Our growers want one drone that sprays and also spreads seed and fertiliser, so please start on the spreading version. It carries 50 kg of granules in a 75 litre hopper, lets out at least 100 kg a minute when fully open, and shows the pilot how much is left. The spray heads stay on the aircraft, each on an 8 mm hose. The tank and pumps are a separate kit that comes off when the hopper goes on. Ready to fly with battery and spreader it should weigh 53 kg, lift at least 1.5 times its full take-off weight, and stay up five minutes fully loaded.

It has to use the pack our customers already charge: 52.2 V, 30 Ah, 12.1 kg, in a case 280 x 135 x 310 mm, dropped in from above by one person. They fly from a 3.5 m square pad and carry the machine in a pickup. It must fold by hand without tools to under 900 mm wide over the body and rotor drives, with the blades turned out of the way separately. It lives in rain, dust and fertiliser and gets hosed down every evening.

We plan 30,000 a year, and I want the parts under 6,500 euros each aircraft, battery not included. We're a volume drone maker with moulding, casting and forging tools. Two limits: our moulding shop won't run solid sections over 6.5 mm, and we have no line for potting electronics.

**Design reasoning**

**What has to be lifted**

Full take-off mass is 53 + 50 = 103 kg, or 1,010 N. The brief wants 1.5 times that. I size each of four lifting points for 500 N, 2,000 N in all, which leaves room for gusts and for weight growth. That 500 N at the end of an arm is the main load case for the structure.

The 3.5 m pad settles the rotor layout. Eight 1,372 mm rotors side by side in a ring need a ring radius of 686/sin 22.5° = 1,793 mm, so the aircraft would be almost 5 m across. Four single rotors of that size fit, but each must give twice the thrust, so it turns about 1.4 times as fast. That takes 2,050 rpm to 2,900, more than a moulded blade will stand. So I stack the rotors in four coaxial pairs. The aircraft is then about 3.1 m wide and 2.8 m long over the discs.

Each rotor takes 15 N m at 2,050 rpm, or 15 x 215 = 3.2 kW. I buy 4 kW wound stators and magnets and build the motors round them, direct drive, on two 6005 bearings. At 48 rpm/V a motor gives 0.2 N m per amp, so 15 N m needs 75 A. The pods lean 7.5° about their arms, for authority in yaw.

**Blades for half a million a year**

Sixteen blades on each aircraft make 480,000 a year. Laid-up carbon blades would be lighter and stiffer, but they put hand labour into the most numerous large part, and the cost aim rules that out. I mould them in one shot from PA6-GF30. The 6.5 mm limit means a solid aerofoil, 6.3 mm at its thickest. I estimate flutter at about 2,400 rpm against the rated 2,050. That margin is thin and needs a whirl test. The speed controllers cap the rotors at 2,050 rpm, as on a full pack, at 14 x 4.2 = 58.8 V, the unloaded motors could reach 48 x 58.8 = 2,800. Each blade swings on a steel sleeve under a die-cast clamp, and slides off sideways once the clamp's two bolts are out.

**Arms that fold past each other**

The arm tube is 50 x 2 mm carbon. At the mouth of its root fitting the moment is 500 x 637 mm = 318 N m. With a section modulus of 3,480 mm³ that is 91 MPa. An aluminium tube of the same size weighs 0.48 kg against 0.275 kg for the longer arm. I spend money on carbon here and save it on the blades and castings.

At the hinge the moment is 500 x 787 = 394 N m. The two ears of the root's fork are 59 mm apart between their middles, so a 14 mm pin taking all of it sees 6.7 kN at each ear. Through the pin's tapped end that is 6,700/104 = 64 MPa. The open stop is a steel post in the frame. The pods lean so that thrust presses each arm onto this stop. Two hardened hooks on an over-centre lever pull the joint together with 2 kN, and an eccentric sets the pull. A screwed clamp would be simpler, but it needs a tool and can be left loose. An inductive switch sees the hook, and the motors don't start until all four are shut.

Both frames stand 6° nose up and the front one sits about 100 mm lower, so on each side the folded rear arm passes above the folded front arm. The folded rotor axes lie 288 mm from the centre line. With the 78 mm pod cover and its lean, the width is about 745 mm.

**A frame round the battery and hopper**

The hopper's chute hangs between the side beams, with the pack behind it. A single machined chassis would waste most of its billet. I use two forged 6061-T6 frames joined by two extruded beams, 27 x 56 mm. Forging asks for 3° of draft and a web on the parting line. Each lap has two 10 mm dowels, which take the bending, and four M6 screws, which hold it shut. The dowel holes are reamed through frame and beam together.

Motor mounts, motor bases, bell caps and leg sockets are die-cast A380, with only seats, faces and holes machined. Brackets and pod covers are moulded in PA6-GF30, and the shells in ASA for the sun. Skids are bent 28 x 1.5 mm aluminium tube.

**Hopper and spreader**

The hopper is blown HDPE, parted on its middle plane. It stands on three load cells, two at the sides and one in front, so the pilot reads what is left. With the load's centre 60 mm ahead of the side cells and the front cell 251 mm ahead, each side cell takes 38%. With the hopper's own weight that is about 205 N, or 410 N in a 2 g pull-up, against a 490 N rating.

Two outlets give 5,800 mm² when the gate has turned 60°. The gate's actuator gives 0.9 N m, and the 100:22 gears make that 4.1 N m. The spinner is 256 mm across and turns at 1,300 rpm. Throwing 100 kg a minute takes 1.67 x 136 x 0.128² = 3.7 N m, and less with its swept-back vanes. A 1.5 N m motor through a 3:1 belt gives 4.5 N m. Direct drive would need a motor with three times the torque.

**Current and water**

Rated thrust draws 565 A from the pack. A power board in the tail feeds the rear arms and two AWG2 trunks along the beams. A board in the nose feeds the front arms. Each arm's bundle has a spare coil inside the tube, so folding doesn't pull on the plugs. The atomizer's hose and lead run down a fixed 18 mm pipe through the lower motor's 20 mm hollow shaft, 1 mm clear all round.

Without potting, I seal the speed controllers and nose modules in finned cases with silicone. The two large boards get a thick coat, with their studs and plugs sealed over after the last test.

**Assembly and service**

Frames and beams go together first, then the landing gear, load cells and boards. The arms arrive complete with motors and blades and are pinned on. Shells follow, then the hopper from above, the spreader from below and the battery last. The spreader is wider than the gap between the beams, so its four neck screws must come out before the hopper lifts off. The spinner comes off by one wing nut.

**Check against the brief**

Two changes I call for, the lower weight and a cut-back chute corner beside the belt, are not yet in the model that follows, and they hold up the release.

- Payload, 50 kg: to be tested together with the lift. Hopper, 75 L: to be tested by filling it with water. By my sum of its sections it holds 76 to 78 L brim full. With the upper bin 20 mm lower it would hold 0.15 m² x 20 mm = 3 L less, 73 to 75 L, and have no margin.
- Mass, 53 kg: missed at present. My tally of pieces is about 60 kg, plus 4 kg of wiring. The heavy solid blades and plain castings are part of the price of volume. To lose 11 of the 52 kg outside the pack, the motors, wiring, castings, frames and shells each need a weight limit worked out, which may raise the parts cost; the blades can't be thinned, as they would flutter sooner. If that falls short, what weight would the buyer accept?
- Lift, 1.5 times: to be tested on a thrust stand. If each pair gives its 500 N, the ratio is 1.96 at 103 kg and 1.77 at 114 kg, with the lean counted. At the 280 A hover feared below, rated current lifts only (565/280)^(2/3) = 1.6 times 103 kg and 1.44 times 114 kg, a miss until the weight is off.
- Five minutes loaded: probably missed at the present weight, and to be tested. The rated figures scale down to 210 A in hover, but moulded coaxial rotors may well draw 280 A, and then the pack is empty in 30/280 h = 6.4 minutes. At 114 kg that falls to about 5.5, with no reserve. The flight controller lands it with a fifth of the charge left: 5.1 minutes at 103 kg but only 4.4 at 114 kg, so the weight must come off.
- Pad, 3.5 m: met, 3.1 m.
- Folded width, 900 mm: met, about 745 mm without blades. Folding needs no tools.
- Pickup: not shown. Folded, it is about 1.2 m long over the pods; the length with stowed blades must be worked out.
- Spray heads: met; four stay on, each on its own 8 mm hose, parked on a blind spigot. The tank kit isn't in the model yet.
- Spreading, 100 kg a minute: to be tested. I estimate 110 to 150, and the top of that range leans on the spinner motor's reserve. The belt passes the corner of one granule chute with only about 0.4 mm to spare, so that corner must be cut back, and rubbing is to be tested too.
- Hopper reading: provided; accuracy to be tested.
- Battery: the fit is met, as drawn round its 280 x 135 x 310 mm case; it drops in from above and one hand frees its latch. Its discharge limit isn't known, and the buyer must confirm it against the 565 A.
- Washing down, rain, dust and fertiliser: to be tested. The coated boards are the weak spot, and the fans draw dust through the open motors, so the protection of boards, windings and steel rings must be settled before release.
- Moulding limit: met by the blade, at 6.3 mm; the other mouldings' thickest sections must still be measured. No potting: met.
- Parts cost: not costed; every piece has yet to be priced against the 6,500 euros. One-shot blades, die castings and the blown hopper serve it.

There is no separate stop button. The battery's own switch cuts everything. It sits between the turning rotors, so the pilot's remote control has a motor stop, a guarded switch at which the flight controller ends all throttle.

design.py (build123d, millimetres) builds the pieces and their assembly, and ends with product, the parts list, where each made piece names the folder of its shop programs. Its other words: bodies: what moves as one, the first standing still; joins: how the copies of a body hold; joints: a tree, each at 0 in the pose drawn; stops: copies that meet at the end of a range; loops: pins that close a linkage; couples: gears, screws, belts and cables; followers: pushed along until they touch; order: each copy with the way it comes from, and how far; show: about six seconds of the product at work; limbs: a latch, tab or flap that bends as part of its piece; carries: the load of its use; yearly: how many are made in a year; spec: the ratings, loads, sizes and flows of such a product; drives: what moves each axis; tools: tool points with their payload; balances: it walks, flies, swims or balances; harnesses: wires and cables with their ends, holds and runs, cut to length; tolerances: datums, sizes and fits that matter, by piece. Part 1 of 5:

FILE: design.py
"""Coaxial eight-rotor farm aircraft with its 75 litre hopper and spreader. x to its right, y forward, z up."""
import math
from collections import defaultdict, namedtuple
from functools import cache

from build123d import *


# ---------------------------------------------------------------- layout
DECK_TILT = 6  # both frames stand nose up, so that the folded arms pass one above the other
REAR = Pos(0, -229, 601) * Rot(DECK_TILT, 0, 0)
FRONT = Pos(0, 341, 500) * Rot(DECK_TILT, 0, 0)
Arm = namedtuple("Arm", "deck root_x heading length fold drop reach")
REAR_ARM = Arm(REAR, 195, -38, 787, 124.5, 392, 69)  # drop, reach: of its atomizer
FRONT_ARM = Arm(FRONT, 197, 29.5, 757, 115.8, 330, 70)
ARM_RISE = 2.5  # of the tube against the plane in which it folds
POD_LEAN = 7.5  # about the tube, for authority in yaw
# name: arm, side, headings of the upper and lower rotor, sense of the upper one
ARMS = {"rear right": (REAR_ARM, 1, 22, 93, -1), "rear left": (REAR_ARM, -1, 171, 117, 1),
        "front right": (FRONT_ARM, 1, 136, 45, 1), "front left": (FRONT_ARM, -1, 170, 141, -1)}
STALK_TILTS = {"rear left": 15}  # a stalk is aimed outward by up to this angle, and its bolt tightened

# ---------------------------------------------------------------- arm hinge and latch (x along the arm, y to the side that it folds to)
TUBE_D, TUBE_WALL, BOND = 50, 2, 0.1  # wall and glue gap
HINGE, HINGE_D, KNUCKLE_R, KNUCKLE_H = (0, 28), 14, 14, 25
WASHER_D, WASHER_T, PIN_WASHER = 28, 1, (8.4, 24, 2)  # the last is ISO 7093
FORK_IN, FORK_OUT, EAR_R, FORK_WEB, FORK_CUTTER = 26.05, 33, 15.5, (19, 24), 18  # the web shuts the fork on the folding side, from this x and y
ROOT_BACK, ROOT_SEAT, ROOT_END, ROOT_R, ROOT_WAY = 46, 70, 150, 29, 42
ROOT_SCREW_X, LOCK_BOSS_H = 110, 31
POST, POST_D, POST_L, POST_LUG_R, POST_LUG_H = (42, -41), 10, 45, 9, 8  # the post lies 1 deep in a round seat in the fork's floor
LEVER_PIVOT, HOOK_PIVOT, LATCH_PIN_D = (84, -44), (110, -44), 6  # the hook's pull passes 1.15 inside the lever's pivot
GUIDE_PIN, GUIDE_PIN_D, HOOK_SLOT_ANGLE, HOOK_SLOT_RUN = (56, -33), 4, -55, 1.7  # the hooks ride on this pin, so that only the lever moves them
BUSH_D, BUSH_THROW, BUSH_HEX, BUSH_END = 9.5, 0.5, 12, 18.3  # the eccentric that sets the latch to 2 kN
BUSH_AT, BUSH_SCREW_L = (HOOK_PIVOT[0], HOOK_PIVOT[1] - BUSH_THROW), 6
LUG_IN, LUG_OUT, LUG_FLOOR = 9, 17.5, -29.5
LEVER_H, LEVER_BOSS_H, HOOK_T = 8.6, 13, 4
COLLAR_X, COLLAR_WALL, CATCH_T, CATCH_W, CATCH_BARB = (151, 212), 2.2, 2.6, 14, 2.4  # the sleeve on the tube, whose finger keeps the lever shut
SENSOR_AT, SENSOR_D, SENSOR_L, SENSOR_GAP = (32, -42), 4, 30, 0.8  # an inductive switch in the frame sees the nose of a shut hook
FORGE_DRAFT = 3

# ---------------------------------------------------------------- rotor pod (x along the arm, z along the rotor axis)
MOTOR_FACE, MOTOR_BOLTS = 30, [(x, y) for x in (25, -25) for y in (61, -61)]
MOUNT_END, MOUNT_SEAT, MOUNT_R, MOUNT_SIDE, MOUNT_FLOOR, MOUNT_SCREW_X = -202, -125, 27.6, 29, -21, -150
MOUNT_DECK, MOUNT_WALL = 29.6, 2  # the flat top and bottom that make one block of the two speed controllers
MOUNT_WINDOW_X, MOUNT_WINDOW_D, MOUNT_BOSS_END, GROMMET_BORE, GROMMET_SEAT = -105, 26, -38, 23.5, 28.1
COVER_R, COVER_BELT, COVER_MOUTH, COVER_H, COVER_WALL = 78, 37, 59.5, 62, 2.2
COVER_SCREW, COVER_LUG_T, SNOUT_END, SNOUT_HALF, SNOUT_TOP = (58, 44), 3, -71, 35.5, 56
PIPE_D, PIPE_BORE, PIPE_SPIGOT, PIPE_END = 18, 12, 17, -170
PIPE_SCREW_Z, KEY_D, ATOMIZER_KEY_Z = -158, 5, 50  # pegs in the stalk halves key the motor

# ---------------------------------------------------------------- motor (z from its mounting face)
STATOR_D, STATOR_BORE, STATOR_Z, STATOR_H, STATOR_TEETH = 100, 54, 36, 33, 36
COIL_LEADS = (-35.5, 20.5, 24)  # end of the sleeve in which the phases leave the coils
BASE_T, HUB_TOP, BEARING_Z, SEAT_D, SHAFT_D, SHAFT_BORE = 6, 68, (12, 56), 47, 25, 20  # two bearings 6005-2RS C3
SHAFT_END, SHAFT_HEAD, SHAFT_TOP, CLIP_GROOVE_D, CLIP_T = 8.8, 81, 83, 23.9, 1.2  # circlip DIN 471 25
RING_D, RING_WALL, RING_Z, RING_REGISTER, REGISTER_H = 109, 2, (34, 77), 105.5, 4
FAN_R, CAP_T, FAN_TOP, FAN_COVER_T, FAN_VANES, FAN_SCREW_R = 61.5, 2.5, 83, 1, 18, 40
BLADE_PIVOT, BLADE_SEAT, BLADE_BOSS_D = 38, 87, 20
BLADE_ROOT_D, BLADE_ROOT_T, CLAMP_T, CLAMP_HOLE = 40, 10, 6, 22
PIVOT_D, PIVOT_BORE = 14, 8.2  # the steel sleeve on which a blade swings
BLADE_STOPS, BLADE_FOLD = [(a * 14.8, b * 20.5) for a in (1, -1) for b in (1, -1)], 97
BLADE_Z = BLADE_SEAT + WASHER_T + BLADE_ROOT_T / 2
CLAMP_Z = BLADE_SEAT + 2 * WASHER_T + BLADE_ROOT_T
BLADE_ROWS = [(6, 33, 0, 5.2), (28, 35, 0, 5.5), (54, 48, 8, 6.1), (84, 66, 16, 6.2), (120, 80, 20, 6.3), (160, 85, 19.5, 6.3), (210, 83, 17, 6.2),
              (275, 76, 14, 6.1), (350, 68, 11.5, 6.1), (430, 59, 10, 6), (510, 50, 8.5, 5.9), (585, 42, 7.5, 5.3), (648, 34, 7, 4)]
# along the chord: place, and share of the thickness at the root and at the tip; so the wet blade flutters only above 2,400 rpm, and its eye bears 21 MPa at the rated 2,050
BLADE_FOIL, BLADE_LAND = [(0, 0, 0), (0.04, 0.72, 0.62), (0.12, 0.96, 0.93), (0.25, 1, 1), (0.5, 0.98, 0.7), (0.75, 0.8, 0.3), (1, 0, 0)], 1
BLADE_RING, BLADE_HUB = (20, 2.5), (20.6, 2.15)  # an O-ring, stretched round the eye's hub and squeezed 14%, gives the blade its friction
BLADE_CONE = 25  # rise of the tip

# ---------------------------------------------------------------- finned cases of the speed controllers and the nose modules (z from the rim)
Case = namedtuple("Case", "length width corner screws fins")  # screws: x of the two that hold its board
ESC, MODULE, ESC_X = Case(130, 64, 2, (-42, 12), range(-36, 49, 7)), Case(106, 84, 6, (-30, 30), range(-36, 37, 6)), -137
CASE_WALL, CASE_ROOM, CASE_FINS, CASE_BOSS_H, CASE_BOLT_IN, LID_T = 2, 16, 27, 21, (8, 7), 1
PAD_T, PAD_FREE, BOARD_T = 1, 1.2, 1.6
# a sealed header fills the notch at each case's end, and a round one a speed controller's window; a pocket keeps the case 2 clear of their pins
HEADER_L, HEADER_HALF, HEADER_GLUE, SUPPLY_X, SUPPLY_FLOOR, BULLET_D, BULLET_SUNK = 16, 15.4, 0.1, MOUNT_WINDOW_X - ESC_X, 7.6, 8.4, 7
SUPPLY_PINS, PHASE_PINS, PIN_D, PIN_OUT, PIN_POCKET = [(35, 5.5), (35, -5.5)], [(53, 9), (53, 0), (53, -9)], 4, 1, (29, 58, 14, 2)
SIGNAL_X, SIGNAL_TOP, IMU_SIZE, IMU_AT = 25, 11, (24, 12), (-8, -24)

# ---------------------------------------------------------------- atomizer (z from its disc)
DISC_R, DISC_RIBS, ATOMIZER_R, COLLAR_R, COLLAR_Z, ATOMIZER_TOP, INLET_Z = 39, 24, 18, 22, (8, 26), 74, 17
STALK_BELT, STALK_HALF, STALK_WALL = 10, 16, 2.2  # its faces are bevelled from the belt on
NECK_R, NECK_TOP, NECK_STEP, NECK_SEAT, THROAT = 13, -143, -174, 12, (19, 13.6, -200)  # seat: of its screw's head; throat: outside, bore and end of its lower part
STALK_PIVOT, PIVOT_EYE, PIVOT_FACE, PIVOT_BOSS = (-16, -198), (18, 11, 11.5), 14.5, (23, 19)  # eye: outside, bore, half width; boss: across, high
# as (x, z) in the pod: the body's outline, the screw bosses on its two edges, the boss beside its head, and the end of the hose's spout
Stalk = namedtuple("Stalk", "outline screws boss spout")
STALKS = {REAR_ARM: Stalk([(15, -181), (-30, -181), (-46, -212), (-87, -296), (-87, -330), (-52, -342), (-22, -320), (15, -258)], [(13, -232), (-65, -262)], (-31, -320), -292),
          FRONT_ARM: Stalk([(15, -181), (-30, -181), (-70, -203), (-88, -236), (-88, -266), (-52, -278), (15, -222)], [(-62, -205), (-17, -245)], (-36, -263), -242)}

# ---------------------------------------------------------------- frames (in their decks) and side beams
WEB_T, RIB_T, KNUCKLE_RIB_T, RIB_H, NODE_H = 4, 4, 8, 22, 27
NECK_T, SIDE_RIB_T = 18, 10  # a rear arm's lift twists the bar beside the battery
BEAM_X, BEAM_W, BEAM_H, BEAM_WALL, BEAM_SIDE_WALL, STUB_T = 165, 27, 56, 2.2, 4, 11
REAR_LAP, FRONT_LAP, LAP_END, LAP_BOLTS = 100, -115, 24, [(a, b) for a in (15, -15) for b in (15, -15)]
LAP_DOWELS, LAP_DOWEL, LAP_WASHER = (-14, 32), (10, 14), (6.4, 12, 1.6)  # toward the beam's middle; the dowels take the bending, the screws hold the lap shut
STUB_X = BEAM_X - STUB_T / 2
POWER_SCREWS, SOCKET_SCREW, TAIL_WELL, GUIDE_SCREWS = [(60, -58), (60, -116)], (60, -81), (120, -116), [(157, -20), (157, 74)]
DISTRIBUTION_SCREWS, DISTRIBUTION_Z, MODULE_AT, MODULE_Z = [(87, 50), (87, 140)], 14, (52, 95), -12
NOSE_WELLS, BELLY_WELLS, HORN_FACE, HORN_Z = [(105, -25), (116, 166)], [(126, 45), (116, 166)], 174, 3
DRAINS = {REAR_ARM: [(40, -106), (78, -100), (178, 26)], FRONT_ARM: [(75, -70), (102, 100)]}
TIE_HOLES = {REAR_ARM: [(153, -77), (164, -75)], FRONT_ARM: [(144, 29), (154, 36)]}
CELL_SCREW, RADIO_SCREW = (20, -88), (45, -25)
POWER_BOARD, DISTRIBUTION_BOARD, DECK_BOARD_T = (220, 84, -94), (190, 110, 95), 2.4  # width, depth, middle

# ---------------------------------------------------------------- landing gear
SKID_D, SKID_WALL, SKID_BEND, SKID_X, SKID_SPLAY = 28, 1.5, 70, 231, 6.5
SHOE_T, SHOE_L, SHOE_BAND, SHOE_Y = 3, 42, 8, (-337, 275)
SKID_Z = SKID_D / 2 + SHOE_T
# y, and height along the splayed plane, from the rear leg's seat to the front leg's
SKID_PATH = [(-250, 555), (-460, 0), (-292, 0), (-182, 80), (105, 80), (228, 0), (388, 0), (290, 450)]
SOCKET_D, SOCKET_L, SOCKET_SEAT, SOCKET_BOLT, LEG_BOSS_T = 35, 95, 22, 70, 46
CROSSBAR_D, CROSSBAR_WALL, CROSSBAR_Z, TEE_SEAT, TEE_END, TEE_BOLT = 20, 1.5, 245, 19, 52, 38
SLEEVE_D, SLEEVE_L, WHEEL_UP, WHEEL_AT, WHEEL_D, WHEEL_W = 35, 44, 129, (52, 56), 44, 20
RADAR_D, RADAR_H, RADAR_BAND, RADAR_STUB, RADAR_BOLT_R, RADAR_HANG, RADAR_X = 106, 126, 16, (74, 30), 45, (-22, -82), -82

# ---------------------------------------------------------------- shells (in their decks)
SHELL_WALL, SHELL_R = 2.5, 6  # walls and screw wells
SEAL_H, SEAL_SQUEEZE, SEAL_END = 6, 0.9, -108
TAIL_SEAM, TAIL_SCREW, TAIL_NOTCH_Z, TAIL_RIBS, ANTENNA = 35, (84, -153), -32, ((-137, -44.6), (-103, -51.4)), (167, -32, 98)
BAY_HALF, BAY_BACK = 146, -48
BATTERY_HALF, BATTERY_Y, BATTERY_Z, GUIDE_Y = 140, (-43, 92), (-212, 98), 27  # a bought pack, its case
RADAR_SEAT, EYE, EYE_POD_D, BELLY_Z, BELLY_EYE, GIMBAL_Y = (108, 98), (63, 168, 73), 27, -60, (63, 148), 140
COVER_CUT = Plane((0, 190, 0), x_dir=(1, 0, 0), z_dir=(0, 1, 0.14))
LAMP, LAMP_SIZE = (92, 204, 24), (46, 21)

# ---------------------------------------------------------------- hopper and spreader (from the floor)
HOPPER_WALL, HOPPER_R, HOPPER_TOP, HOPPER_RIM, NECK_D, NECK_Z, SPREADER_Y = 2.5, 12, 868, 22, 200, 132, -5
HOPPER_MOUTH = [(0, -104), (150, -100), (188, -62), (188, 160), (125, 238), (0, 242)]
FUNNEL_Z, FUNNEL_SLOPE, HOPPER_BLEND, CREASE, CREASE_D = 190, 35, 8, (164, 306), 34
FALL = 0.035  # of the hopper's faces, away from its parting
FOOT, FOOT_OUT, FOOT_HALF, CELL_H = (200, 0, 622), 13, 20, 10  # where the hopper stands on the side cells
CRADLE_FLOOR, CRADLE_WALL, CRADLE_H, CRADLE_IN, CRADLE_PLAY, CRADLE_SCREW = 4, 3, 12, 10, 0.8, 6
FOOT_STRAY, RIM_PLAY = 2.2, 2  # room on each side for the blown hopper's scatter, and its growth in the sun
LEDGE_HALF, LEDGE_H, KEEPER_HALF, KEEPER_L, KEEPER_PIN_D, KEEPER_PLAY = 16, 36, 21, 22, 6, 1  # a pin over its front lug keeps it down on the front cell
LID_HINGE, LID_HINGE_X, RIM_SCREWS = (-118, 876), 90, (-20, 120)
FLOOR_Z, FLOOR_T, CUP_TOP, CUP_SCREW_Z, DECK_Z, DECK_R, DECK_KNEE, DECK_DROP = 118, 3, 158, 146, 92, 186, 152, 15
SPINDLE_D, SPINDLE_Z, SPINDLE_BEARINGS, SPINDLE_THREAD, SPINDLE_PINS = 10, (46, 170), (110, 142), 62, (80, 103.5, 160)  # two bearings 6000
OUTLET_R, OUTLET_ANGLE, GATE_TRAVEL, GATE_Z, GATE_T = (48, 92), 54, 60, 114.7, 3
GEAR_MODULE, GATE_TEETH, PINION_TEETH, SERVO_HEADING = 2, 100, 22, 108
BELT_CENTRES, MOTOR_HEADING, PULLEY_TEETH, BELT_Z, BELT_W = 142.7, 82, (48, 16), 99, 9  # 450-5MGT-9
BAY = (67, 180)  # half width and front of the drive bay
DECK_SCREWS, HOOD_SCREWS = [(a * 79, b * 79) for a in (1, -1) for b in (1, -1)], [(-70, 135), (70, 135)]
SPINNER_R, SPINNER_Z, SPINNER_VANES, LINER_T, LINER_IN, LINER_DIMPLES, LINER_SCREW_R = 128, 62, 6, 0.8, 134, 18, 143
SPINNER_DRAINS = ((40, 25), (72, 30), (100, 22))  # radius and heading

# ---------------------------------------------------------------- sockets on the boards, and currents without end in amps
# x and the y of an arm's four studs (plus to the upper and the lower controller, then minus); a trunk's two studs
REAR_FEEDS, REAR_STUDS, FRONT_FEEDS, FRONT_STUDS = (103, (-60, -73.5, -87, -100.5)), ((84, -112), (76, -128.5)), (88, (65.5, 79, 92.5, 106)), ((50, 52), (71, 48))
PAYLOAD_SOCKET, PAYLOAD_PEGS = (-42, 66), [(-42 + s * 10.87, 63.68, 3) for s in (1, -1)]  # Molex Mega-Fit 2 x 3
ARM_TIES = {REAR_ARM: ((163, -78, 15), (1, 0.45, -0.1)), FRONT_ARM: ((148, 34, 12.5), (1, -1, 0))}  # place and way of each arm's bundle
TRUNK_TIES, TIE_MOUNT = (20, 130, 240, 350), (19, 4.5)
# at the rated 15 N m and 2,050 rpm a motor takes 75 A, and its controller 68 A from the pack
PHASE_AMPS, ESC_AMPS, ATOMIZER_AMPS, SPINNER_AMPS, RADAR_AMPS, TRUNK_AMPS, PACK_AMPS = 75, 68, 1.9, 12.8, 0.85, 146, 565
ARM_TAGS = {name: "".join(word[0] for word in name.upper().split()) for name in ARMS}
ARM_LINES = {name: f"PWM_{tag}1 PWM_{tag}2 LATCH_{tag}" for name, tag in ARM_TAGS.items()}
TRUNK_LINK = f"CAN1_H CAN1_L CAN2_H CAN2_L {ARM_LINES['rear right']} {ARM_LINES['rear left']}"
AVIONICS_LINK = "+12V_A GND +12V_B GND CAN1_H CAN1_L CAN2_H CAN2_L LAMP_K GND SENSE_BAT GND " + " ".join(ARM_LINES.values())
PAYLOAD_LINK = "+12V_GATE GND CAN2_H CAN2_L EXCITE CELL1_P CELL1_N CELL2_P CELL2_N CELL3_P CELL3_N SPIN GATE"

X, Y, Z = Vector(1, 0, 0), Vector(0, 1, 0), Vector(0, 0, 1)
CUT, COMMON = Mode.SUBTRACT, Mode.INTERSECT
PITCH = {3: 0.5, 4: 0.7, 5: 0.8, 6: 1, 8: 1.25}
TAP_DRILL = {3: 2.5, 4: 3.3, 5: 4.2, 6: 5, 8: 6.8}


# ================================================================ features
def tan(degrees):
    return math.tan(math.radians(degrees))


def polar(r, degrees, z=0):
    return Vector(r * math.cos(math.radians(degrees)), r * math.sin(math.radians(degrees)), z)


def spot(frame, *p):
    """A point of a frame, in the frame above it."""
    return (frame * Pos(*p)).position


def way(frame, *d):
    return spot(frame, *d) - frame.position


def facing(at, along):
    return Plane(Vector(at), z_dir=Vector(along)).location


def both(points):
    """Points on the right, and their twins on the left."""
    return [(s * p[0], *p[1:]) for p in points for s in (1, -1)]


def turned(*profile, arc=360):
    """An (r, z) outline revolved about z."""
    return Solid.revolve(Face(Wire.make_polygon([(r, 0, z) for r, z in profile])), arc, Axis.Z)


def peg(at, along, d, length, draft=0):
    """A round boss or bore, d across at its foot, that narrows by its draft."""
    foot = Plane(Vector(at), z_dir=Vector(along))
    return Solid.make_cone(d / 2, d / 2 - length * tan(draft), length, foot) if draft else Solid.make_cylinder(d / 2, length, foot)


def outline(points, r=0):
    face = Face(Wire.make_polygon([(*p, 0) for p in points]))
    face = face if face.normal_at().Z > 0 else Face(Wire.make_polygon([(*p, 0) for p in points[::-1]]))
    return face.fillet_2d(r, face.vertices()) if r else face


def grown(face, by):
    return Face(face.outer_wire().offset_2d(by)) if by else face


def rect(x0, x1, y0, y1):
    return [(x0, y0), (x1, y0), (x1, y1), (x0, y1)]


def slab(points, z0, z1, draft=0, r=0):
    """An outline with round corners at z0, drawn to z1 and narrowing by its draft."""
    if z1 < z0:
        return slab(points, -z0, -z1, draft, r).mirror(Plane.XY)
    face = Pos(0, 0, z0) * outline(points, r)
    return Solid.extrude_taper(face, Z * (z1 - z0), draft) if draft else Solid.extrude(face, Z * (z1 - z0))


def block(x0, x1, y0, y1, z0, z1):
    return Solid.make_box(x1 - x0, y1 - y0, z1 - z0, Plane((x0, y0, z0)))


def strut(a, b, section):
    """A section (across, z) drawn from a to b."""
    a, b = Vector(*a[:2]), Vector(*b[:2])
    across = Z.cross(b - a).normalized()
    return Solid.extrude(Face(Wire.make_polygon([a + across * u + Z * z for u, z in section])), b - a)


def rib(a, b, width, z0, z1, draft=1):
    """A rib with drafted flanks and ends, as wide as named at its root z0."""
    a, b = Vector(*a[:2]), Vector(*b[:2])
    across = Z.cross(b - a).normalized() * (width / 2)
    return slab([(p.X, p.Y) for p in (a - across, b - across, b + across, a + across)], z0, z1, draft)


PAST_MIDDLE = 30


def half_faceted(facets, wall, r):
    """The right half of the body behind facets (point, outward normal), each moved in by wall, with edges rounded to r."""
    half = block(-PAST_MIDDLE, 900, -900, 900, -900, 1200)
    for p, n in facets:
        normal = Vector(n).normalized()
        half = half.split(Plane(Vector(p) - normal * wall, z_dir=normal), Keep.BOTTOM)
    return half.fillet(r - wall, [e for e in half.edges() if e.center().X > 1 - PAST_MIDDLE])


def faceted(facets, wall, r):
    half = half_faceted(facets, wall, r).split(Plane.YZ, Keep.TOP)
    return half.fuse(half.mirror(Plane.YZ)).clean()


def flanks(half_outline, z, leans):
    """Facets through the edges of a half outline at z, from the back to the front; each leans in above z, or below it if negative."""
    edges = zip(half_outline, half_outline[1:], leans)
    return [((*a, z), (b[1] - a[1], a[0] - b[0], math.dist(a, b) * tan(lean))) for a, b, lean in edges]


def above(z):
    return block(-900, 900, -900, 900, z, z + 900)


def below(z):
    return block(-900, 900, -900, 900, z - 900, z)


Drilling = namedtuple("Drilling", "at along d depth tap tap_depth ream", defaults=(0, 0, 0))


def tapped(at, along, size, depth, through=0):
    """A tapped hole; a blind one is drilled three pitches deeper."""
    return Drilling(at, along, TAP_DRILL[size], through or depth + 3 * PITCH[size], size, depth)


def reamed(at, along, d, depth):
    return Drilling(at, along, round(d - 0.2, 1) if d < 13 else round(d) - 0.5, depth + 1, ream=d)


def drilled(holes):
    """What drills, taps and reamers take away."""
    cuts = []
    for h in holes:
        r, mouth = h.d / 2, (h.tap or h.ream or h.d) / 2
        deep = h.tap_depth or h.depth - 1
        step = [(mouth, deep), (r, deep)] if mouth > r else []
        cuts.append(facing(h.at, h.along) * turned((0, -1), (mouth, -1), *step, (r, h.depth), (0, h.depth + r * tan(31))))
    return cuts


def gear_outline(teeth, first=0, last=None):
    """Involute flanks of the teeth from first to last, tooth 0 on +x, with 0.15 of backlash."""
    pitch_r = GEAR_MODULE * teeth / 2
    base_r, root_r, tip_r = pitch_r * math.cos(math.radians(20)), pitch_r - 1.25 * GEAR_MODULE, pitch_r + GEAR_MODULE
    involute = lambda r: math.degrees(math.tan(a := math.acos(min(base_r / r, 1))) - a)
    half = lambda r: 90 / teeth - math.degrees(0.075 / pitch_r) + involute(pitch_r) - involute(r)
    radii = [root_r, (root_r + pitch_r) / 2, pitch_r, (pitch_r + tip_r) / 2, tip_r]
    curves = []
    for k in range(first, teeth if last is None else last + 1):
        curves.append(Edge.make_spline([polar(r, k * 360 / teeth - half(r)) for r in radii]))
        curves.append(Edge.make_spline([polar(r, k * 360 / teeth + half(r)) for r in radii[::-1]]))
    lands = [Edge.make_line(a @ 1, b @ 0) for a, b in zip(curves, curves[1:])]
    back = Edge.make_line(curves[-1] @ 1, curves[0] @ 0) if last is None else Edge.make_three_point_arc(curves[-1] @ 1, polar(root_r, (first + last) * 180 / teeth + 180), curves[0] @ 0)
    return Face(Wire([*curves, *lands, back]))


# ================================================================ arm hinge and latch
def hinge_frame(arm, side):
    """In the deck: x along the open arm, y to the side that it folds to."""
    along = polar(1, arm.heading)
    up = side * (1 if arm.heading < 0 else -1)
    return Plane((side * arm.root_x, 0, 0), x_dir=(side * along.X, along.Y, 0), z_dir=(0, 0, up)).location


def hinge_in_root(side):
    return Pos(ROOT_SEAT, 0, 0) * Rot(0, side * ARM_RISE, 0) * Pos(-ROOT_SEAT, 0, 0)


def root_forging(side):
    hinge = hinge_in_root(side)
    pin = HINGE[1]
    ear = [(-EAR_R, pin - 10), (-EAR_R, pin + EAR_R + 3), (ROOT_BACK, ROOT_R + 2), (76, 16), (76, -16), (ROOT_BACK - 8, -16)]
    lugs = [(ROOT_BACK - 3, -20), (ROOT_BACK - 3, -50), (LEVER_PIVOT[0] + 8, -52), (LEVER_PIVOT[0] + 8, -20)]
    with BuildPart() as forging:
        add([Rot(90, 0, 0) * peg((0, 0, 0), X, 2 * ROOT_R, 200) & slab(rect(ROOT_BACK - 5, ROOT_END + 3, -40, 40), 0, s * 40, FORGE_DRAFT) for s in (1, -1)])
        for points, height, r in ((ear, FORK_OUT, 13), (lugs, LUG_OUT, 8)):
            lobe = slab(points, 0, height + 6, FORGE_DRAFT, r).fuse(slab(points, 0, -height - 6, FORGE_DRAFT, r))
            add(lobe & hinge * block(-60, 200, -90, 90, -height, height))
        add([peg((ROOT_SCREW_X, 0, s * 22), Z * s, 16, LOCK_BOSS_H - 22, 10) for s in (1, -1)])
    return forging.part


def root_holes(side):
    hinge = hinge_in_root(side)
    return [reamed(spot(hinge, *HINGE, FORK_OUT), way(hinge, 0, 0, -1), HINGE_D, 2 * FORK_OUT + 2),
            reamed(spot(hinge, *LEVER_PIVOT, LUG_OUT), way(hinge, 0, 0, -1), LATCH_PIN_D - 0.02, 2 * LUG_OUT + 2),
            reamed(spot(hinge, *GUIDE_PIN, LUG_OUT), way(hinge, 0, 0, -1), GUIDE_PIN_D - 0.02, 2 * LUG_OUT + 2),
            *[tapped((ROOT_SCREW_X, 0, s * LOCK_BOSS_H), Z * -s, 5, 9, 12) for s in (1, -1)]]


def make_arm_root(side):
    hinge = hinge_in_root(side)
    with BuildPart() as root:
        add(root_forging(side))
        # the fork, the post's seat in its floor, which is the open stop, and the lever's slot
        add([hinge * block(-40, FORK_WEB[0], -70, 70, -FORK_IN, FORK_IN), hinge * Rot(0, 90, 0) * slab(rect(-FORK_IN, FORK_IN, -90, FORK_WEB[1]), 0, ROOT_BACK, 0, FORK_CUTTER / 2)], mode=CUT)
        add([hinge * peg((*POST, -FORK_IN + 1), Z, POST_D, 2 * FORK_IN - 2), hinge * block(0, 100, -70, LUG_FLOOR, -LUG_IN, LUG_IN)], mode=CUT)
        # the tube's bonded seat with its lead-in, the cable way, and the faced end
        seat = (TUBE_D + BOND) / 2
        add(Rot(0, 90, 0) * turned((0, ROOT_BACK - 4), (ROOT_WAY / 2, ROOT_BACK - 4), (ROOT_WAY / 2, ROOT_SEAT), (seat, ROOT_SEAT), (seat, ROOT_END - 0.4),
                                   (seat + 0.4, ROOT_END), (40, ROOT_END), (40, ROOT_END + 9), (0, ROOT_END + 9)), mode=CUT)
        add(drilled(root_holes(side)), mode=CUT)
    return root.part


HINGE_PIN_L, HINGE_PIN_HEAD = 2 * FORK_OUT, (21, 4.2)
HINGE_PIN_HOLES = [tapped((0, 0, -HINGE_PIN_L), Z, 8, 17)]


def make_hinge_pin():
    """A sleeve bolt; z = 0 under its head."""
    r, head_r, head_h = HINGE_D / 2 - 0.02, HINGE_PIN_HEAD[0] / 2, HINGE_PIN_HEAD[1]
    with BuildPart() as pin:
        add(turned((0, -HINGE_PIN_L), (r - 0.6, -HINGE_PIN_L), (r, 1 - HINGE_PIN_L), (r, 0), (head_r, 0), (head_r, head_h - 1), (head_r - 1, head_h), (0, head_h)))
        add(drilled(HINGE_PIN_HOLES), mode=CUT)
    return pin.part


def make_thrust_washer():
    with BuildPart() as washer:
        with BuildSketch():
            Circle(WASHER_D / 2)
            Circle(PIVOT_D / 2 + 0.1, mode=CUT)
        extrude(amount=WASHER_T)
    return washer.part


LEVER_TIP, LEVER_TIP_Y, LEVER_HEEL, LEVER_WALL = 180, -50, 12.4, 3.2
BUSH_SCREW_AT = (BUSH_AT[0], BUSH_AT[1] - BUSH_D / 2 - BUSH_SCREW_L, 0)
LEVER_HOLES = [reamed((*LEVER_PIVOT, LEVER_H), -Z, LATCH_PIN_D + 0.03, 2 * LEVER_H + 2), reamed((*BUSH_AT, LEVER_BOSS_H), -Z, BUSH_D, 2 * LEVER_BOSS_H + 2),
               tapped(BUSH_SCREW_AT, Y, 4, BUSH_SCREW_L + 2, BUSH_SCREW_L + 4)]


def lever_casting():
    """A hub between the lugs, and a handle whose back and web close the latch."""
    back, start, knee = BUSH_SCREW_AT[1], LEVER_PIVOT[0] + 6, BUSH_AT[0] + 14
    handle = [(start, back), (knee, back), (LEVER_TIP, LEVER_TIP_Y), (LEVER_TIP, LEVER_TIP_Y + LEVER_WALL), (knee, back + LEVER_WALL), (start, back + LEVER_WALL)]
    web = [(start, back + 1), (knee, back + 1), (LEVER_TIP - 6, LEVER_TIP_Y + 0.5), (LEVER_TIP - 6, LEVER_TIP_Y + 5), (148, -ROOT_R - 2), (start + 8, -ROOT_R - 2)]
    with BuildPart() as lever:
        add(slab(handle, 0, LEVER_BOSS_H - 0.5, 2, 0.8).split(Plane((knee, 0, LEVER_BOSS_H - 0.5), z_dir=(0.07, 0, 1)), Keep.BOTTOM))
        add([slab(web, 0, LEVER_WALL / 2, 2, 1), rib((140, back + 3.5), (140, -ROOT_R), 3.4, 0, LEVER_H - 1, 2)])  # the rib is the stop of the shut lever
        add([peg((*LEVER_PIVOT, 0), Z, 15, LEVER_H, 2), peg((*BUSH_AT, 0), Z, 15.5, LEVER_BOSS_H, 2), rib(BUSH_AT, (BUSH_AT[0], back + 1), 9, 0, LEVER_BOSS_H - 1, 2)])
        heel = (LEVER_PIVOT[0] - LEVER_HEEL, LEVER_PIVOT[1])  # meets the slot's floor when the lever is open
        add([rib(heel, BUSH_AT, 8.6, 0, LEVER_H - 0.6, 2), peg((*heel, 0), Z, 10, LEVER_H - 0.3, 2)])
        add([peg((*LEVER_PIVOT, 0), Z, 4.4, LEVER_H, -2), peg((*BUSH_AT, 0), Z, 7.6, LEVER_BOSS_H, -2)], mode=CUT)
        mirror(about=Plane.XY)
    return lever.part


def make_latch_lever():
    with BuildPart() as lever:
        add(lever_casting())
        add(drilled(LEVER_HOLES), mode=CUT)
    return lever.part


BUSH_HOLES, BUSH_SHANK = [reamed((0, BUSH_THROW, BUSH_END), -Z, LATCH_PIN_D + 0.03, 2 * BUSH_END + 2)], BUSH_D - 0.04


def make_latch_eccentric():
    """A spanner turns it in the lever until the latch is tight, and a set screw locks it."""
    r = BUSH_SHANK / 2
    with BuildPart() as bush:
        with BuildSketch(Plane.XY.offset(LEVER_BOSS_H)):
            RegularPolygon(BUSH_HEX / 2, 6, major_radius=False)
        extrude(amount=BUSH_END - LEVER_BOSS_H)
        add(turned((0, -BUSH_END), (r - 0.4, -BUSH_END), (r, 0.4 - BUSH_END), (r, LEVER_BOSS_H), (0, LEVER_BOSS_H)))
        add(drilled(BUSH_HOLES), mode=CUT)
    return bush.part


# The hook is drawn as fitted: 2 kN on the pair open its throat by 0.1, and dead centre by 0.04 more. Its lip reaches 30 degrees round the post.
HOOK_SEAT_R, HOOK_LIP = 5.6, 30
HOOK_SEAT = Vector(POST) + X * (HOOK_SEAT_R - POST_D / 2)
HOOK_OUTLINE = [(*tuple(HOOK_SEAT + polar(2 * HOOK_SEAT_R, 180 - HOOK_LIP))[:2], HOOK_SEAT_R), (*tuple(HOOK_SEAT + polar(HOOK_SEAT_R, 180 + HOOK_LIP) + polar(2, 270 + HOOK_LIP))[:2], 1),
                (32, -48.5, 2.5), (28, -38, 8), (34, -28, 7), (50, -28, 8), (59, -25, 6), (92, -36.5, 20), (117.5, -36.5, 7), (117.5, -51.5, 7), (76, -51.5, 20), (53, -45, 4), (49, POST[1] + HOOK_SEAT_R, 5)]
HOOK_SLOT_W = GUIDE_PIN_D + 0.1
HOOK_HOLES = [reamed((*HOOK_PIVOT, HOOK_T), -Z, LATCH_PIN_D - 0.02, HOOK_T + 2)]


def make_latch_hook():
    with BuildPart() as hook:
        with BuildSketch() as plan:
            Polygon(*[p[:2] for p in HOOK_OUTLINE[::-1]], align=None)
            for x, y, r in HOOK_OUTLINE:
                fillet(plan.vertices().sort_by_distance((x, y, 0))[0], r)
            with Locations(GUIDE_PIN):
                SlotCenterToCenter(2 * HOOK_SLOT_RUN, HOOK_SLOT_W, HOOK_SLOT_ANGLE, mode=CUT)
        extrude(amount=HOOK_T, dir=Z)
        add(drilled(HOOK_HOLES), mode=CUT)
    return hook.part


CATCH_X, CATCH_Y = LEVER_TIP + 0.7, LEVER_TIP_Y - 0.3


def make_arm_collar():
    """Bonded on the tube, in the arm root's frame. The shutting lever presses the finger aside; a thumb frees it."""
    r, (start, end), back = (TUBE_D + BOND) / 2, COLLAR_X, CATCH_X + CATCH_T
    bore = [(r + abs(x - back) * tan(0.55), x) for x in (start, back, end)]
    outside = [(r + COLLAR_WALL, end), (r + COLLAR_WALL + 0.6, back), (r + COLLAR_WALL, start)]
    finger = [(CATCH_X, -r - 1), (CATCH_X, CATCH_Y), (CATCH_X - CATCH_BARB, CATCH_Y), (CATCH_X - CATCH_BARB, CATCH_Y - 0.8), (CATCH_X, CATCH_Y - 5), (CATCH_X, CATCH_Y - 10), (back, CATCH_Y - 10), (back, -r - 1)]
    with BuildPart() as collar:
        add(Rot(0, 90, 0) * turned(*bore, *outside))
        add(slab(finger, -CATCH_W / 2, CATCH_W / 2) & Rot(0, 90, 0) * slab(rect(-CATCH_W / 2, CATCH_W / 2, CATCH_Y - 10, 0), back, CATCH_X - CATCH_BARB, 1))
    return collar.part


def make_latch_sensor():
    """z = 0 on its sensing face."""
    with BuildPart() as sensor:
        add(peg((0, 0, 0), Z, SENSOR_D, SENSOR_L))
        chamfer(sensor.edges().filter_by(GeomType.CIRCLE), 0.3)
    return sensor.part


def make_arm_tube(arm, twist):
    """Carbon tube, bought cut and drilled; it lies in the arm root's frame, and twist turns its outer holes to the pod's."""
    with BuildPart() as tube:
        with BuildSketch(Plane.YZ.offset(ROOT_SEAT)):
            Circle(TUBE_D / 2)
            Circle(TUBE_D / 2 - TUBE_WALL, mode=CUT)
        extrude(amount=arm.length + MOUNT_SEAT - ROOT_SEAT)
        add([Rot(turn, 0, 0) * peg((x, 0, -30), Z, 5.2, 60) for x, turn in ((ROOT_SCREW_X, 0), (arm.length + MOUNT_SCREW_X, twist))], mode=CUT)
    return tube.part


CLIP_W, CLIP_OUT, CLIP_UP, CLIP_SCREW, CLIP_FOOT, CLIP_FOOT_END = 26, 58.5, 47, 17, 4, 21.4
CLIP_SADDLE, CLIP_FINGER, CLIP_MOUTH = 4.2, 2.6, (25.5, -27.8)  # mouth: the finger's barb and the saddle's sill, from the tube's axis
PARK_AT, PARK_SPIGOT = (16, 7), 12  # where a hose waits while the tank is off


def make_arm_clip():
    """A saddle whose finger springs over the collar of a folded arm; x out from the side beam, z along the tube. A blind spigot keeps dirt out of the arm's hose."""
    inner, half, centre = TUBE_D / 2 + COLLAR_WALL + 1.7, CLIP_W / 2, Vector(CLIP_OUT, CLIP_UP)
    outer, sunk = inner + (CLIP_SADDLE + CLIP_FINGER) / 2, centre - Y * (CLIP_SADDLE - CLIP_FINGER) / 2
    under, behind = (tuple(sunk + polar(outer - 1.9, a))[:2] for a in (-105, 172))
    low, high = (2, -19), (2, 25)
    with BuildPart() as clip:
        for s in (1, -1):
            add(peg(sunk, Z * s, 2 * outer, half, 0.6) - peg(centre, Z * s, 2 * inner, half, -0.6))
            add([rib(low, under, 3.2, 0, s * (half - 0.3)), rib(high, behind, 3.2, 0, s * (half - 0.3))])
            add(slab([low, under, behind, high], 0, s * 1.3) - peg(centre - Z * 5, Z, 2 * inner + 2, 10))
            add(slab(rect(-2, CLIP_FOOT + CLIP_SCREW * tan(1), -22, 27), 0, s * CLIP_FOOT_END, 1) & block(0, 9, -30, 30, -30, 30))
            add(peg((*PARK_AT, 0), Z * s, 6.8, half + PARK_SPIGOT, 1))
            add(peg((*PARK_AT, s * 1.3), Z * s, 3.4, half + PARK_SPIGOT, -0.6), mode=CUT)
        for s in (1, -1):
            barb, sill = CLIP_MOUTH
            add(Pos(centre) * slab([(0, barb), (16, barb), (21, barb + 3), (21, 45), (45, 45), (45, -45), (20, -45), (20, sill - 1), (16, sill), (0, sill)], s * (half + 1), 0, 1), mode=CUT)
        add([peg((-1, 0, s * CLIP_SCREW), X, 4.5, CLIP_FOOT + 2) for s in (1, -1)], mode=CUT)
    return clip.part


# ================================================================ rotor pod
def case_bolts(case):
    return [(a * (case.length / 2 - CASE_BOLT_IN[0]), b * (case.width / 2 - CASE_BOLT_IN[1])) for a in (1, -1) for b in (1, -1)]


MOUNT_HOLES = [*[tapped((x, y, s * MOTOR_FACE), Z * -s, 5, 12) for x, y in MOTOR_BOLTS for s in (1, -1)],
               *[tapped((ESC_X + x, s * MOUNT_SIDE, z), Y * -s, 4, 9.5) for x, z in case_bolts(ESC) for s in (1, -1)],
               *[tapped((MOUNT_SCREW_X, 0, s * LOCK_BOSS_H), Z * -s, 5, 9, 12) for s in (1, -1)],
               *[Drilling((-COVER_SCREW[0], COVER_LUG_T, s * COVER_SCREW[1]), -Y, 4, 8) for s in (1, -1)],
               reamed((0, 0, MOUNT_BOSS_END), Z, PIPE_SPIGOT, 20)]
MOUNT_BOX, MOUNT_WEB = rect(-27, 27, -62, 62), 67.7


def mount_wells():
    """The hollows that the upper and the lower die form between the motors."""
    columns = [peg((x, y, -40), Z, 13.6, 80, 1) for x, y in MOTOR_BOLTS]
    upper = slab(rect(-24.2, 24.2, -59.2, 59.2), 31, MOUNT_FLOOR, 1, 4).cut(*columns)
    columns = [peg((x, y, -20), -Z, 13, 21, 2) for x, y in MOTOR_BOLTS]
    lower = slab(rect(-24, 24, -59, 59), -40, MOUNT_FLOOR - 3, 2, 4).cut(*columns, peg((0, 0, MOUNT_FLOOR), -Z, 25.6, MOUNT_FLOOR - MOUNT_BOSS_END, 2))
    return upper.fuse(peg((0, 0, MOUNT_FLOOR + 1), -Z, PIPE_SPIGOT - 0.6, MOUNT_FLOOR + 1 - MOUNT_BOSS_END, 2), *[slab(rect(-14, 14, s * 38 - 12, s * 38 + 12), MOUNT_FLOOR + 1, MOUNT_FLOOR - 3, 3, 6) for s in (1, -1)]), lower


def mount_socket():
    return Rot(0, 90, 0) * turned((0, MOUNT_END), (MOUNT_R, MOUNT_END), (MOUNT_R, MOUNT_SEAT + 3), (25.6, MOUNT_SEAT + 9), (24.4, -45), (22.2, -25), (0, -25))


def mount_cores():
    """The slides' cores: the tube's seat with the cable way, and under each speed controller a pocket with a window."""
    bore = Rot(0, 90, 0) * turned((0, MOUNT_END - 40), (24.8, MOUNT_END - 40), (24.8, MOUNT_END), (24, MOUNT_SEAT), (23, MOUNT_SEAT), (21.6, -45), (18.4, -28), (18.2, -20), (0, -20))
    half = MOUNT_DECK - MOUNT_WALL
    pocket = TO_Y * slab(rect(MOUNT_END + MOUNT_WALL, ESC_X + ESC.length / 2 - 4.5, -half, half), MOUNT_SIDE + 1, 12, 1, 2)
    for x, z in case_bolts(ESC):
        corner = rect(*sorted((ESC_X + x - math.copysign(4.4, x), ESC_X + x + math.copysign(14, x))), *sorted((z - math.copysign(4.4, z), z + math.copysign(14, z))))
        pocket -= TO_Y * slab(corner, MOUNT_SIDE + 2, 10, -1, 4)
    side = pocket.cut(mount_socket()).fuse(peg((MOUNT_WINDOW_X, 40, 0), -Y, MOUNT_WINDOW_D + 1, 26, 2))
    return bore, [side, side.mirror(Plane.XZ)]


def mount_casting():
    with BuildPart() as mount:
        add(mount_socket())
        for s in (1, -1):
            add(slab(MOUNT_BOX, 0, s * 26, 1, 5))
            add([peg((x, y, 0), Z * s, 13.4, MOTOR_FACE, 1) for x, y in MOTOR_BOLTS])
            add(slab(rect(MOUNT_END - 5, ESC_X + ESC.length / 2 - 1.5, -35, 35), 0, s * MOUNT_DECK, 1.5) & block(MOUNT_END, 0, -MOUNT_SIDE, MOUNT_SIDE, -40, 40))
            add(peg((MOUNT_SCREW_X, 0, s * 26), Z * s, 13, LOCK_BOSS_H - 26, 3))
            add(slab(rect(-COVER_SCREW[0] - 7, -COVER_SCREW[0] + 7, -COVER_LUG_T - 0.15, COVER_LUG_T + 0.15), s * 22, s * (COVER_SCREW[1] + 6), 0.6))
            add(slab(rect(-25, 25, *sorted((s * 60, s * MOUNT_WEB))), 0, 2.6))
        add(peg((0, 0, MOUNT_FLOOR), -Z, 25.6, MOUNT_FLOOR - MOUNT_BOSS_END, 2))
        bore, pockets = mount_cores()
        add([*mount_wells(), bore, *pockets], mode=CUT)
        add([peg((x, y, 0), Z * s, 3, MOTOR_FACE, -0.9) for x, y in MOTOR_BOLTS for s in (1, -1)], mode=CUT)
    return mount.part


def make_motor_mount():
    seat = (TUBE_D + BOND) / 2
    with BuildPart() as mount:
        add(mount_casting())
        add(Rot(0, 90, 0) * turned((0, MOUNT_END), (seat + 0.4, MOUNT_END), (seat, MOUNT_END + 0.4), (seat, MOUNT_SEAT), (0, MOUNT_SEAT)), mode=CUT)
        add(drilled(MOUNT_HOLES), mode=CUT)
    return mount.part


def make_grommet():
    """Lines a window of the mount; z from the tube's axis. The controller's lid squeezes its flange."""
    r, bore, face = MOUNT_WINDOW_D / 2, GROMMET_BORE / 2, MOUNT_SIDE + 0.3
    with BuildPart() as grommet:
        add(turned((bore, 18), (r, 18), (r + 0.35, GROMMET_SEAT), (r + 1.5, GROMMET_SEAT), (r + 1.5, face), (bore + 0.6, face), (bore, face - 0.6)))
    return grommet.part


BUNG_X, BUNG_L, BUNG_BORE, BUNG_HOSE, BUNG_WALL = -170, 10, 18, (18.4, 9.6), 2  # hose: place and width of its notch


def make_arm_bung():
    """Squeezed into the tube's end, where it grips the arm's bundle and keeps all pull off the plugs. It opens at its slit; z = 0 on its closed face."""
    r, bore, (place, width) = TUBE_D / 2 - TUBE_WALL + 0.3, BUNG_BORE / 2, BUNG_HOSE
    with BuildPart() as bung:
        add(turned((bore, 0), (r, 0), (r - 0.1, BUNG_L - 1), (r - 0.7, BUNG_L), (r - BUNG_WALL, BUNG_L), (r - BUNG_WALL - 0.2, BUNG_WALL), (bore + BUNG_WALL + 0.2, BUNG_WALL), (bore + BUNG_WALL, BUNG_L), (bore + 0.1, BUNG_L)))
        add([slab(rect(-width / 2, width / 2, place - width / 2, r + width), 0, BUNG_L, -1, width / 2 - 0.1), slab(rect(-0.5, 0.5, 0, place), 0, BUNG_L, -1)], mode=CUT)
    return bung.part


TO_Y = Rot(-90, 0, 0)  # a feature's z becomes y, and its y becomes -z


def pod_cover_body(wall=0):
    """The barrel and its snout; with a wall, the room inside."""
    r, mouth, past, shift = COVER_R - wall, COVER_MOUTH - wall * 1.25, 5 if wall else 0, wall * 0.3
    throat = [(mouth, COVER_H + past)] if wall else []
    half = [(r, COVER_BELT - shift), (mouth, COVER_H), *throat, (0, COVER_H + past)]
    barrel = turned(*[(a, -b) for a, b in half[::-1]], *half)
    snout = TO_Y * slab(rect(SNOUT_END - 20, -30, wall - SNOUT_HALF, SNOUT_HALF - wall), -1, SNOUT_TOP - wall, 3, 8 - wall)
    return barrel.fuse(snout & block(SNOUT_END - 3 * past, 0, -5, 90, -50, 50))


def pod_cover_skin():
    """With the screw wells: the upper two take a head, the lower two only core their bosses."""
    with BuildPart() as skin:
        add(pod_cover_body() & block(-120, 120, 0, 120, -90, 90))
        for x in (COVER_SCREW[0], -COVER_SCREW[0]):
            add([peg((x, 7, COVER_SCREW[1]), Y, 7, 60, -0.6), peg((x, 18.5, -COVER_SCREW[1]), Y, 6, 50, -0.6)], mode=CUT)
    return skin.part


def make_pod_cover():
    """One half; the other is the same piece, turned over."""
    with BuildPart() as room:
        add(pod_cover_body(COVER_WALL))
        for x, foot in ((COVER_SCREW[0], 0), (-COVER_SCREW[0], COVER_LUG_T)):
            add([peg((x, foot, COVER_SCREW[1]), Y, 10.6, 60, -0.6), peg((x, foot, -COVER_SCREW[1]), Y, 8.6, 60, -1)], mode=CUT)
    with BuildPart() as cover:
        add(pod_cover_skin())
        add(room.part, mode=CUT)
        for x in (COVER_SCREW[0], -COVER_SCREW[0]):
            add([peg((x, -1, COVER_SCREW[1]), Y, 3.9, 9), peg((x, -1, -COVER_SCREW[1]), Y, 2.9, 17)], mode=CUT)
    return cover.part


PIPE_TOP, PIPE_FIT = MOUNT_FLOOR - 1, 0.05
PIPE_HOLES = [tapped((0, PIPE_D / 2, PIPE_SCREW_Z), -Y, 3, 4.5, 5.5)]

def make_stalk_pipe():
    """Carries the atomizer through the hollow shaft of the lower motor."""
    spigot = (PIPE_SPIGOT + PIPE_FIT) / 2
    with BuildPart() as pipe:
        add(turned((PIPE_BORE / 2, PIPE_END), (PIPE_D / 2, PIPE_END), (PIPE_D / 2, MOUNT_BOSS_END), (spigot, MOUNT_BOSS_END), (spigot, PIPE_TOP - 1), (spigot - 0.4, PIPE_TOP), (PIPE_BORE / 2, PIPE_TOP)))
        add(drilled(PIPE_HOLES), mode=CUT)
    return pipe.part


# ================================================================ motor
BASE_HOLES = [Drilling((x, y, BASE_T), -Z, 5.5, BASE_T + 1) for x, y in MOTOR_BOLTS]
BASE_SHOULDER_D, BASE_BORE = 42, SEAT_D - 0.01  # M7


def base_hollows():
    """Cored from the back and from the top."""
    low, high, r = BEARING_Z[0] + 12, BEARING_Z[1], SEAT_D / 2
    return (turned((0, -1), (r + 1, -1), (r + 0.6, BEARING_Z[0] - 0.5), (r - 0.3, BEARING_Z[0]), (r - 0.7, low - 0.4), (0, low - 0.4)),
            turned((0, low - 0.4), (BASE_SHOULDER_D / 2, low - 0.4), (BASE_SHOULDER_D / 2 + 0.8, high + 0.4), (r - 0.7, high + 0.4), (r - 0.3, HUB_TOP + 0.5), (0, HUB_TOP + 0.5)))


def base_casting():
    seat = STATOR_BORE / 2
    with BuildPart() as base:
        add(turned((0, 0), (33, 0), (32.7, BASE_T - 0.5), (29.3, BASE_T + 1.5), (28.5, STATOR_Z + 0.4), (seat + 0.9, STATOR_Z + 0.4), (seat + 0.3, HUB_TOP + 0.5), (0, HUB_TOP + 0.5)))
        for x, y in MOTOR_BOLTS:
            ear, out = Vector(x, y), Vector(x, y).normalized()
            add([peg(ear, Z, 15.6, BASE_T, 3), rib(tuple(out * 26), (x, y), 13, 0, BASE_T - 1, 3)])
            gusset = rib(tuple(out * 27), tuple(out * 58), 4.4, BASE_T - 2, 26, 1.5)
            add(gusset.split(Plane(out * 57 + Z * BASE_T, z_dir=out * 0.65 + Z), Keep.BOTTOM))
        add(base_hollows(), mode=CUT)
    return base.part


def make_motor_base():
    r, seat, low = BASE_BORE / 2, STATOR_BORE / 2, BEARING_Z[0] + 12
    with BuildPart() as base:
        add(base_casting())
        # the stator's seat, the top face and the outer bearing's seat, then the inner bearing's
        add(turned((40, STATOR_Z), (seat, STATOR_Z), (seat, HUB_TOP - 0.5), (seat - 0.5, HUB_TOP), (r + 0.5, HUB_TOP), (r, HUB_TOP - 0.5), (r, BEARING_Z[1]), (0, BEARING_Z[1]), (0, 80), (40, 80)), mode=CUT)
        add(peg((0, 0, BEARING_Z[0] - 2), Z, BASE_BORE, low - BEARING_Z[0] + 2), mode=CUT)
        add(drilled(BASE_HOLES), mode=CUT)
    return base.part


def make_stator():
    """Bought wound and impregnated: the stack with its slots, and the coil heads."""
    with BuildPart() as stator:
        with BuildSketch(Plane.XY.offset(STATOR_Z)):
            Circle(STATOR_D / 2)
            Circle(STATOR_BORE / 2 + 0.02, mode=CUT)
            with PolarLocations(STATOR_D / 2, STATOR_TEETH):
                Rectangle(4, 2, mode=CUT)
        extrude(amount=STATOR_H)
        add([turned((35, z), (47, z), (45.5, z + s * 4.5), (36.5, z + s * 4.5)) for z, s in ((STATOR_Z, -1), (STATOR_Z + STATOR_H, 1))])
        add(peg(COIL_LEADS, Z, 12, STATOR_Z - COIL_LEADS[2] - 2))
    return stator.part


def make_magnet_ring():
    # forty-two arc magnets, bought as a set and drawn as one ring
    with BuildPart() as magnets:
        with BuildSketch(Plane.XY.offset(STATOR_Z)):
            Circle(RING_D / 2 - RING_WALL - 0.03)
            Circle(STATOR_D / 2 + 0.5, mode=CUT)
        extrude(amount=STATOR_H)
    return magnets.part


def make_rotor_ring():
    r, inner, register, (low, top) = RING_D / 2, RING_D / 2 - RING_WALL, RING_REGISTER / 2, RING_Z
    with BuildPart() as ring:
        add(turned((inner, low), (r, low), (r, top), (register + 0.4, top), (register, top - 0.4), (register, top - REGISTER_H - 1), (inner, top - REGISTER_H - 1)))
    return ring.part


CAP_HOLES = [*[tapped((s * BLADE_PIVOT, 0, BLADE_SEAT), -Z, 8, 14.5, 16) for s in (1, -1)], *[tapped((0, s * FAN_SCREW_R, FAN_TOP), -Z, 3, 8, 9) for s in (1, -1)]]
CAP_NOSE_D, CAP_BORE = 31, SHAFT_D - 0.05
CAP_SPIGOT_D = RING_REGISTER + 0.09


def cap_skin():
    """All of the cap above its plate's underside: the fan's vanes, the blade bosses, and the windows that draw air through the stator."""
    z0, z1 = RING_Z[1] + 0.3, RING_Z[1] + CAP_T
    with BuildPart() as cap:
        add(turned((0, z0), (FAN_R, z0), (FAN_R - 0.1, z1), (18, z1), (17.8, SHAFT_HEAD), (0, SHAFT_HEAD)))
        add([rib(tuple(polar(51, a)), tuple(polar(FAN_R - 0.6, a)), 2.4, z1 - 0.5, FAN_TOP, 3) for a in range(10, 370, 360 // FAN_VANES)])
        add([rib(tuple(polar(17, a)), tuple(polar(50, a)), 4, z1 - 0.5, FAN_TOP - 0.5, 3) for a in (0, 90, 180, 270)])
        for s in (1, -1):
            add([peg((s * BLADE_PIVOT, 0, z1 - 0.5), Z, BLADE_BOSS_D, BLADE_SEAT - z1 + 0.5, 2), peg((0, s * FAN_SCREW_R, z1 - 0.5), Z, 8, FAN_TOP - z1 + 0.5, 3)])
            add(peg((s * BLADE_PIVOT, 0, BLADE_SEAT), -Z, 6.2, BLADE_SEAT - z0, 3), mode=CUT)
        add([peg(polar(36, a, z1), -Z, 23, 3, 5) for a in (48, 132, 228, 312)], mode=CUT)
        add(peg((0, 0, SHAFT_HEAD), -Z, SHAFT_D - 0.6, 5, 2), mode=CUT)
    return cap.part


def cap_casting():
    z0, low, register = RING_Z[1] + 0.3, RING_Z[1] - REGISTER_H, RING_REGISTER / 2
    with BuildPart() as cap:
        add(cap_skin())
        add(turned((register - 3.4, z0), (register - 3.1, low), (register + 0.4, low), (register + 0.6, z0 - 0.7), (RING_D / 2 + 1, z0 - 0.7), (RING_D / 2 + 1.1, z0)))
        add(turned((SHAFT_D / 2 - 0.6, z0), (SHAFT_D / 2 - 0.3, HUB_TOP - 0.4), (CAP_NOSE_D / 2, HUB_TOP - 0.4), (CAP_NOSE_D / 2 + 1.5, z0)))
        add([Pos(s * BLADE_PIVOT, 0) * turned((2.6, z0), (2.7, z0 - 2.3), (7.6, z0 - 2.3), (8, z0)) for s in (1, -1)])
    return cap.part


def make_bell_cap():
    spigot, top, r = CAP_SPIGOT_D / 2, RING_Z[1], CAP_BORE / 2
    with BuildPart() as cap:
        add(cap_casting())
        # the spigot for the rotor ring, the nose that bears on the inner ring, and the shaft's seat
        add(turned((spigot - 0.4, top - REGISTER_H), (spigot, top - REGISTER_H + 0.4), (spigot, top), (70, top), (70, 60), (spigot - 0.4, 60)), mode=CUT)
        add(turned((0, 60), (20, 60), (20, HUB_TOP), (r, HUB_TOP), (r, 90), (0, 90)), mode=CUT)
        add(drilled(CAP_HOLES), mode=CUT)
    return cap.part


SHAFT_HEAD_D, SHAFT_FIT = 30, 0.005  # k5


def make_motor_shaft():
    r, groove, z = (SHAFT_D + SHAFT_FIT) / 2, CLIP_GROOVE_D / 2, BEARING_Z[0]
    with BuildPart() as shaft:
        add(turned((SHAFT_BORE / 2, SHAFT_END), (r - 0.5, SHAFT_END), (r, SHAFT_END + 0.5), (r, z - 1.3), (groove, z - 1.3), (groove, z), (r, z), (r, SHAFT_HEAD),
                   (SHAFT_HEAD_D / 2, SHAFT_HEAD), (SHAFT_HEAD_D / 2, SHAFT_TOP), (SHAFT_BORE / 2, SHAFT_TOP)))
    return shaft.part


def make_circlip():
    with BuildPart() as clip:
        with BuildSketch():
            Circle(CLIP_GROOVE_D / 2 + 3)
            Circle(CLIP_GROOVE_D / 2, mode=CUT)
            with Locations((CLIP_GROOVE_D / 2, 0)):
                Rectangle(10, 2, mode=CUT)
        extrude(amount=CLIP_T)
    return clip.part


FAN_COVER_HOLES = [(0, 0, 32), *both([(BLADE_PIVOT, 0, BLADE_BOSS_D + 0.6)]), (0, FAN_SCREW_R, 3.4), (0, -FAN_SCREW_R, 3.4)]


def plate(shape, holes, thickness):
    """A flat piece with round holes (x, y, d)."""
    with BuildPart() as flat:
        with BuildSketch():
            add(shape)
            for x, y, d in holes:
                with Locations((x, y)):
                    Circle(d / 2, mode=CUT)
        extrude(amount=thickness)
    return flat.part


def make_fan_cover():
    return plate(Face(Wire.make_circle(FAN_R)), FAN_COVER_HOLES, FAN_COVER_T)


CLAMP_HUB_T = CLAMP_T - 1


def make_blade_clamp():
    """z = 0 on the two sleeves. With its bolts out, blades and sleeves slide out sideways, also under a lower motor."""
    with BuildPart() as clamp:
        add([peg((0, 0, 0), Z, 46, CLAMP_HUB_T, 12), rib((-BLADE_PIVOT, 0), (BLADE_PIVOT, 0), 25, 0, CLAMP_T - 1.5, 12), slab(rect(-20, 20, -25.5, 25.5), 0, 3, 4, 5)])
        add([peg((x, y, 0), -Z, 7, 9, 2) for x, y in BLADE_STOPS])
        for s in (1, -1):
            add(peg((s * BLADE_PIVOT, 0, 0), Z, 29, CLAMP_T, 20))
            add(peg((s * BLADE_PIVOT, 0, 0), Z, PIVOT_BORE, CLAMP_T, -2), mode=CUT)
        add(peg((0, 0, 0), Z, CLAMP_HOLE, CLAMP_T, -2), mode=CUT)
    return clamp.part
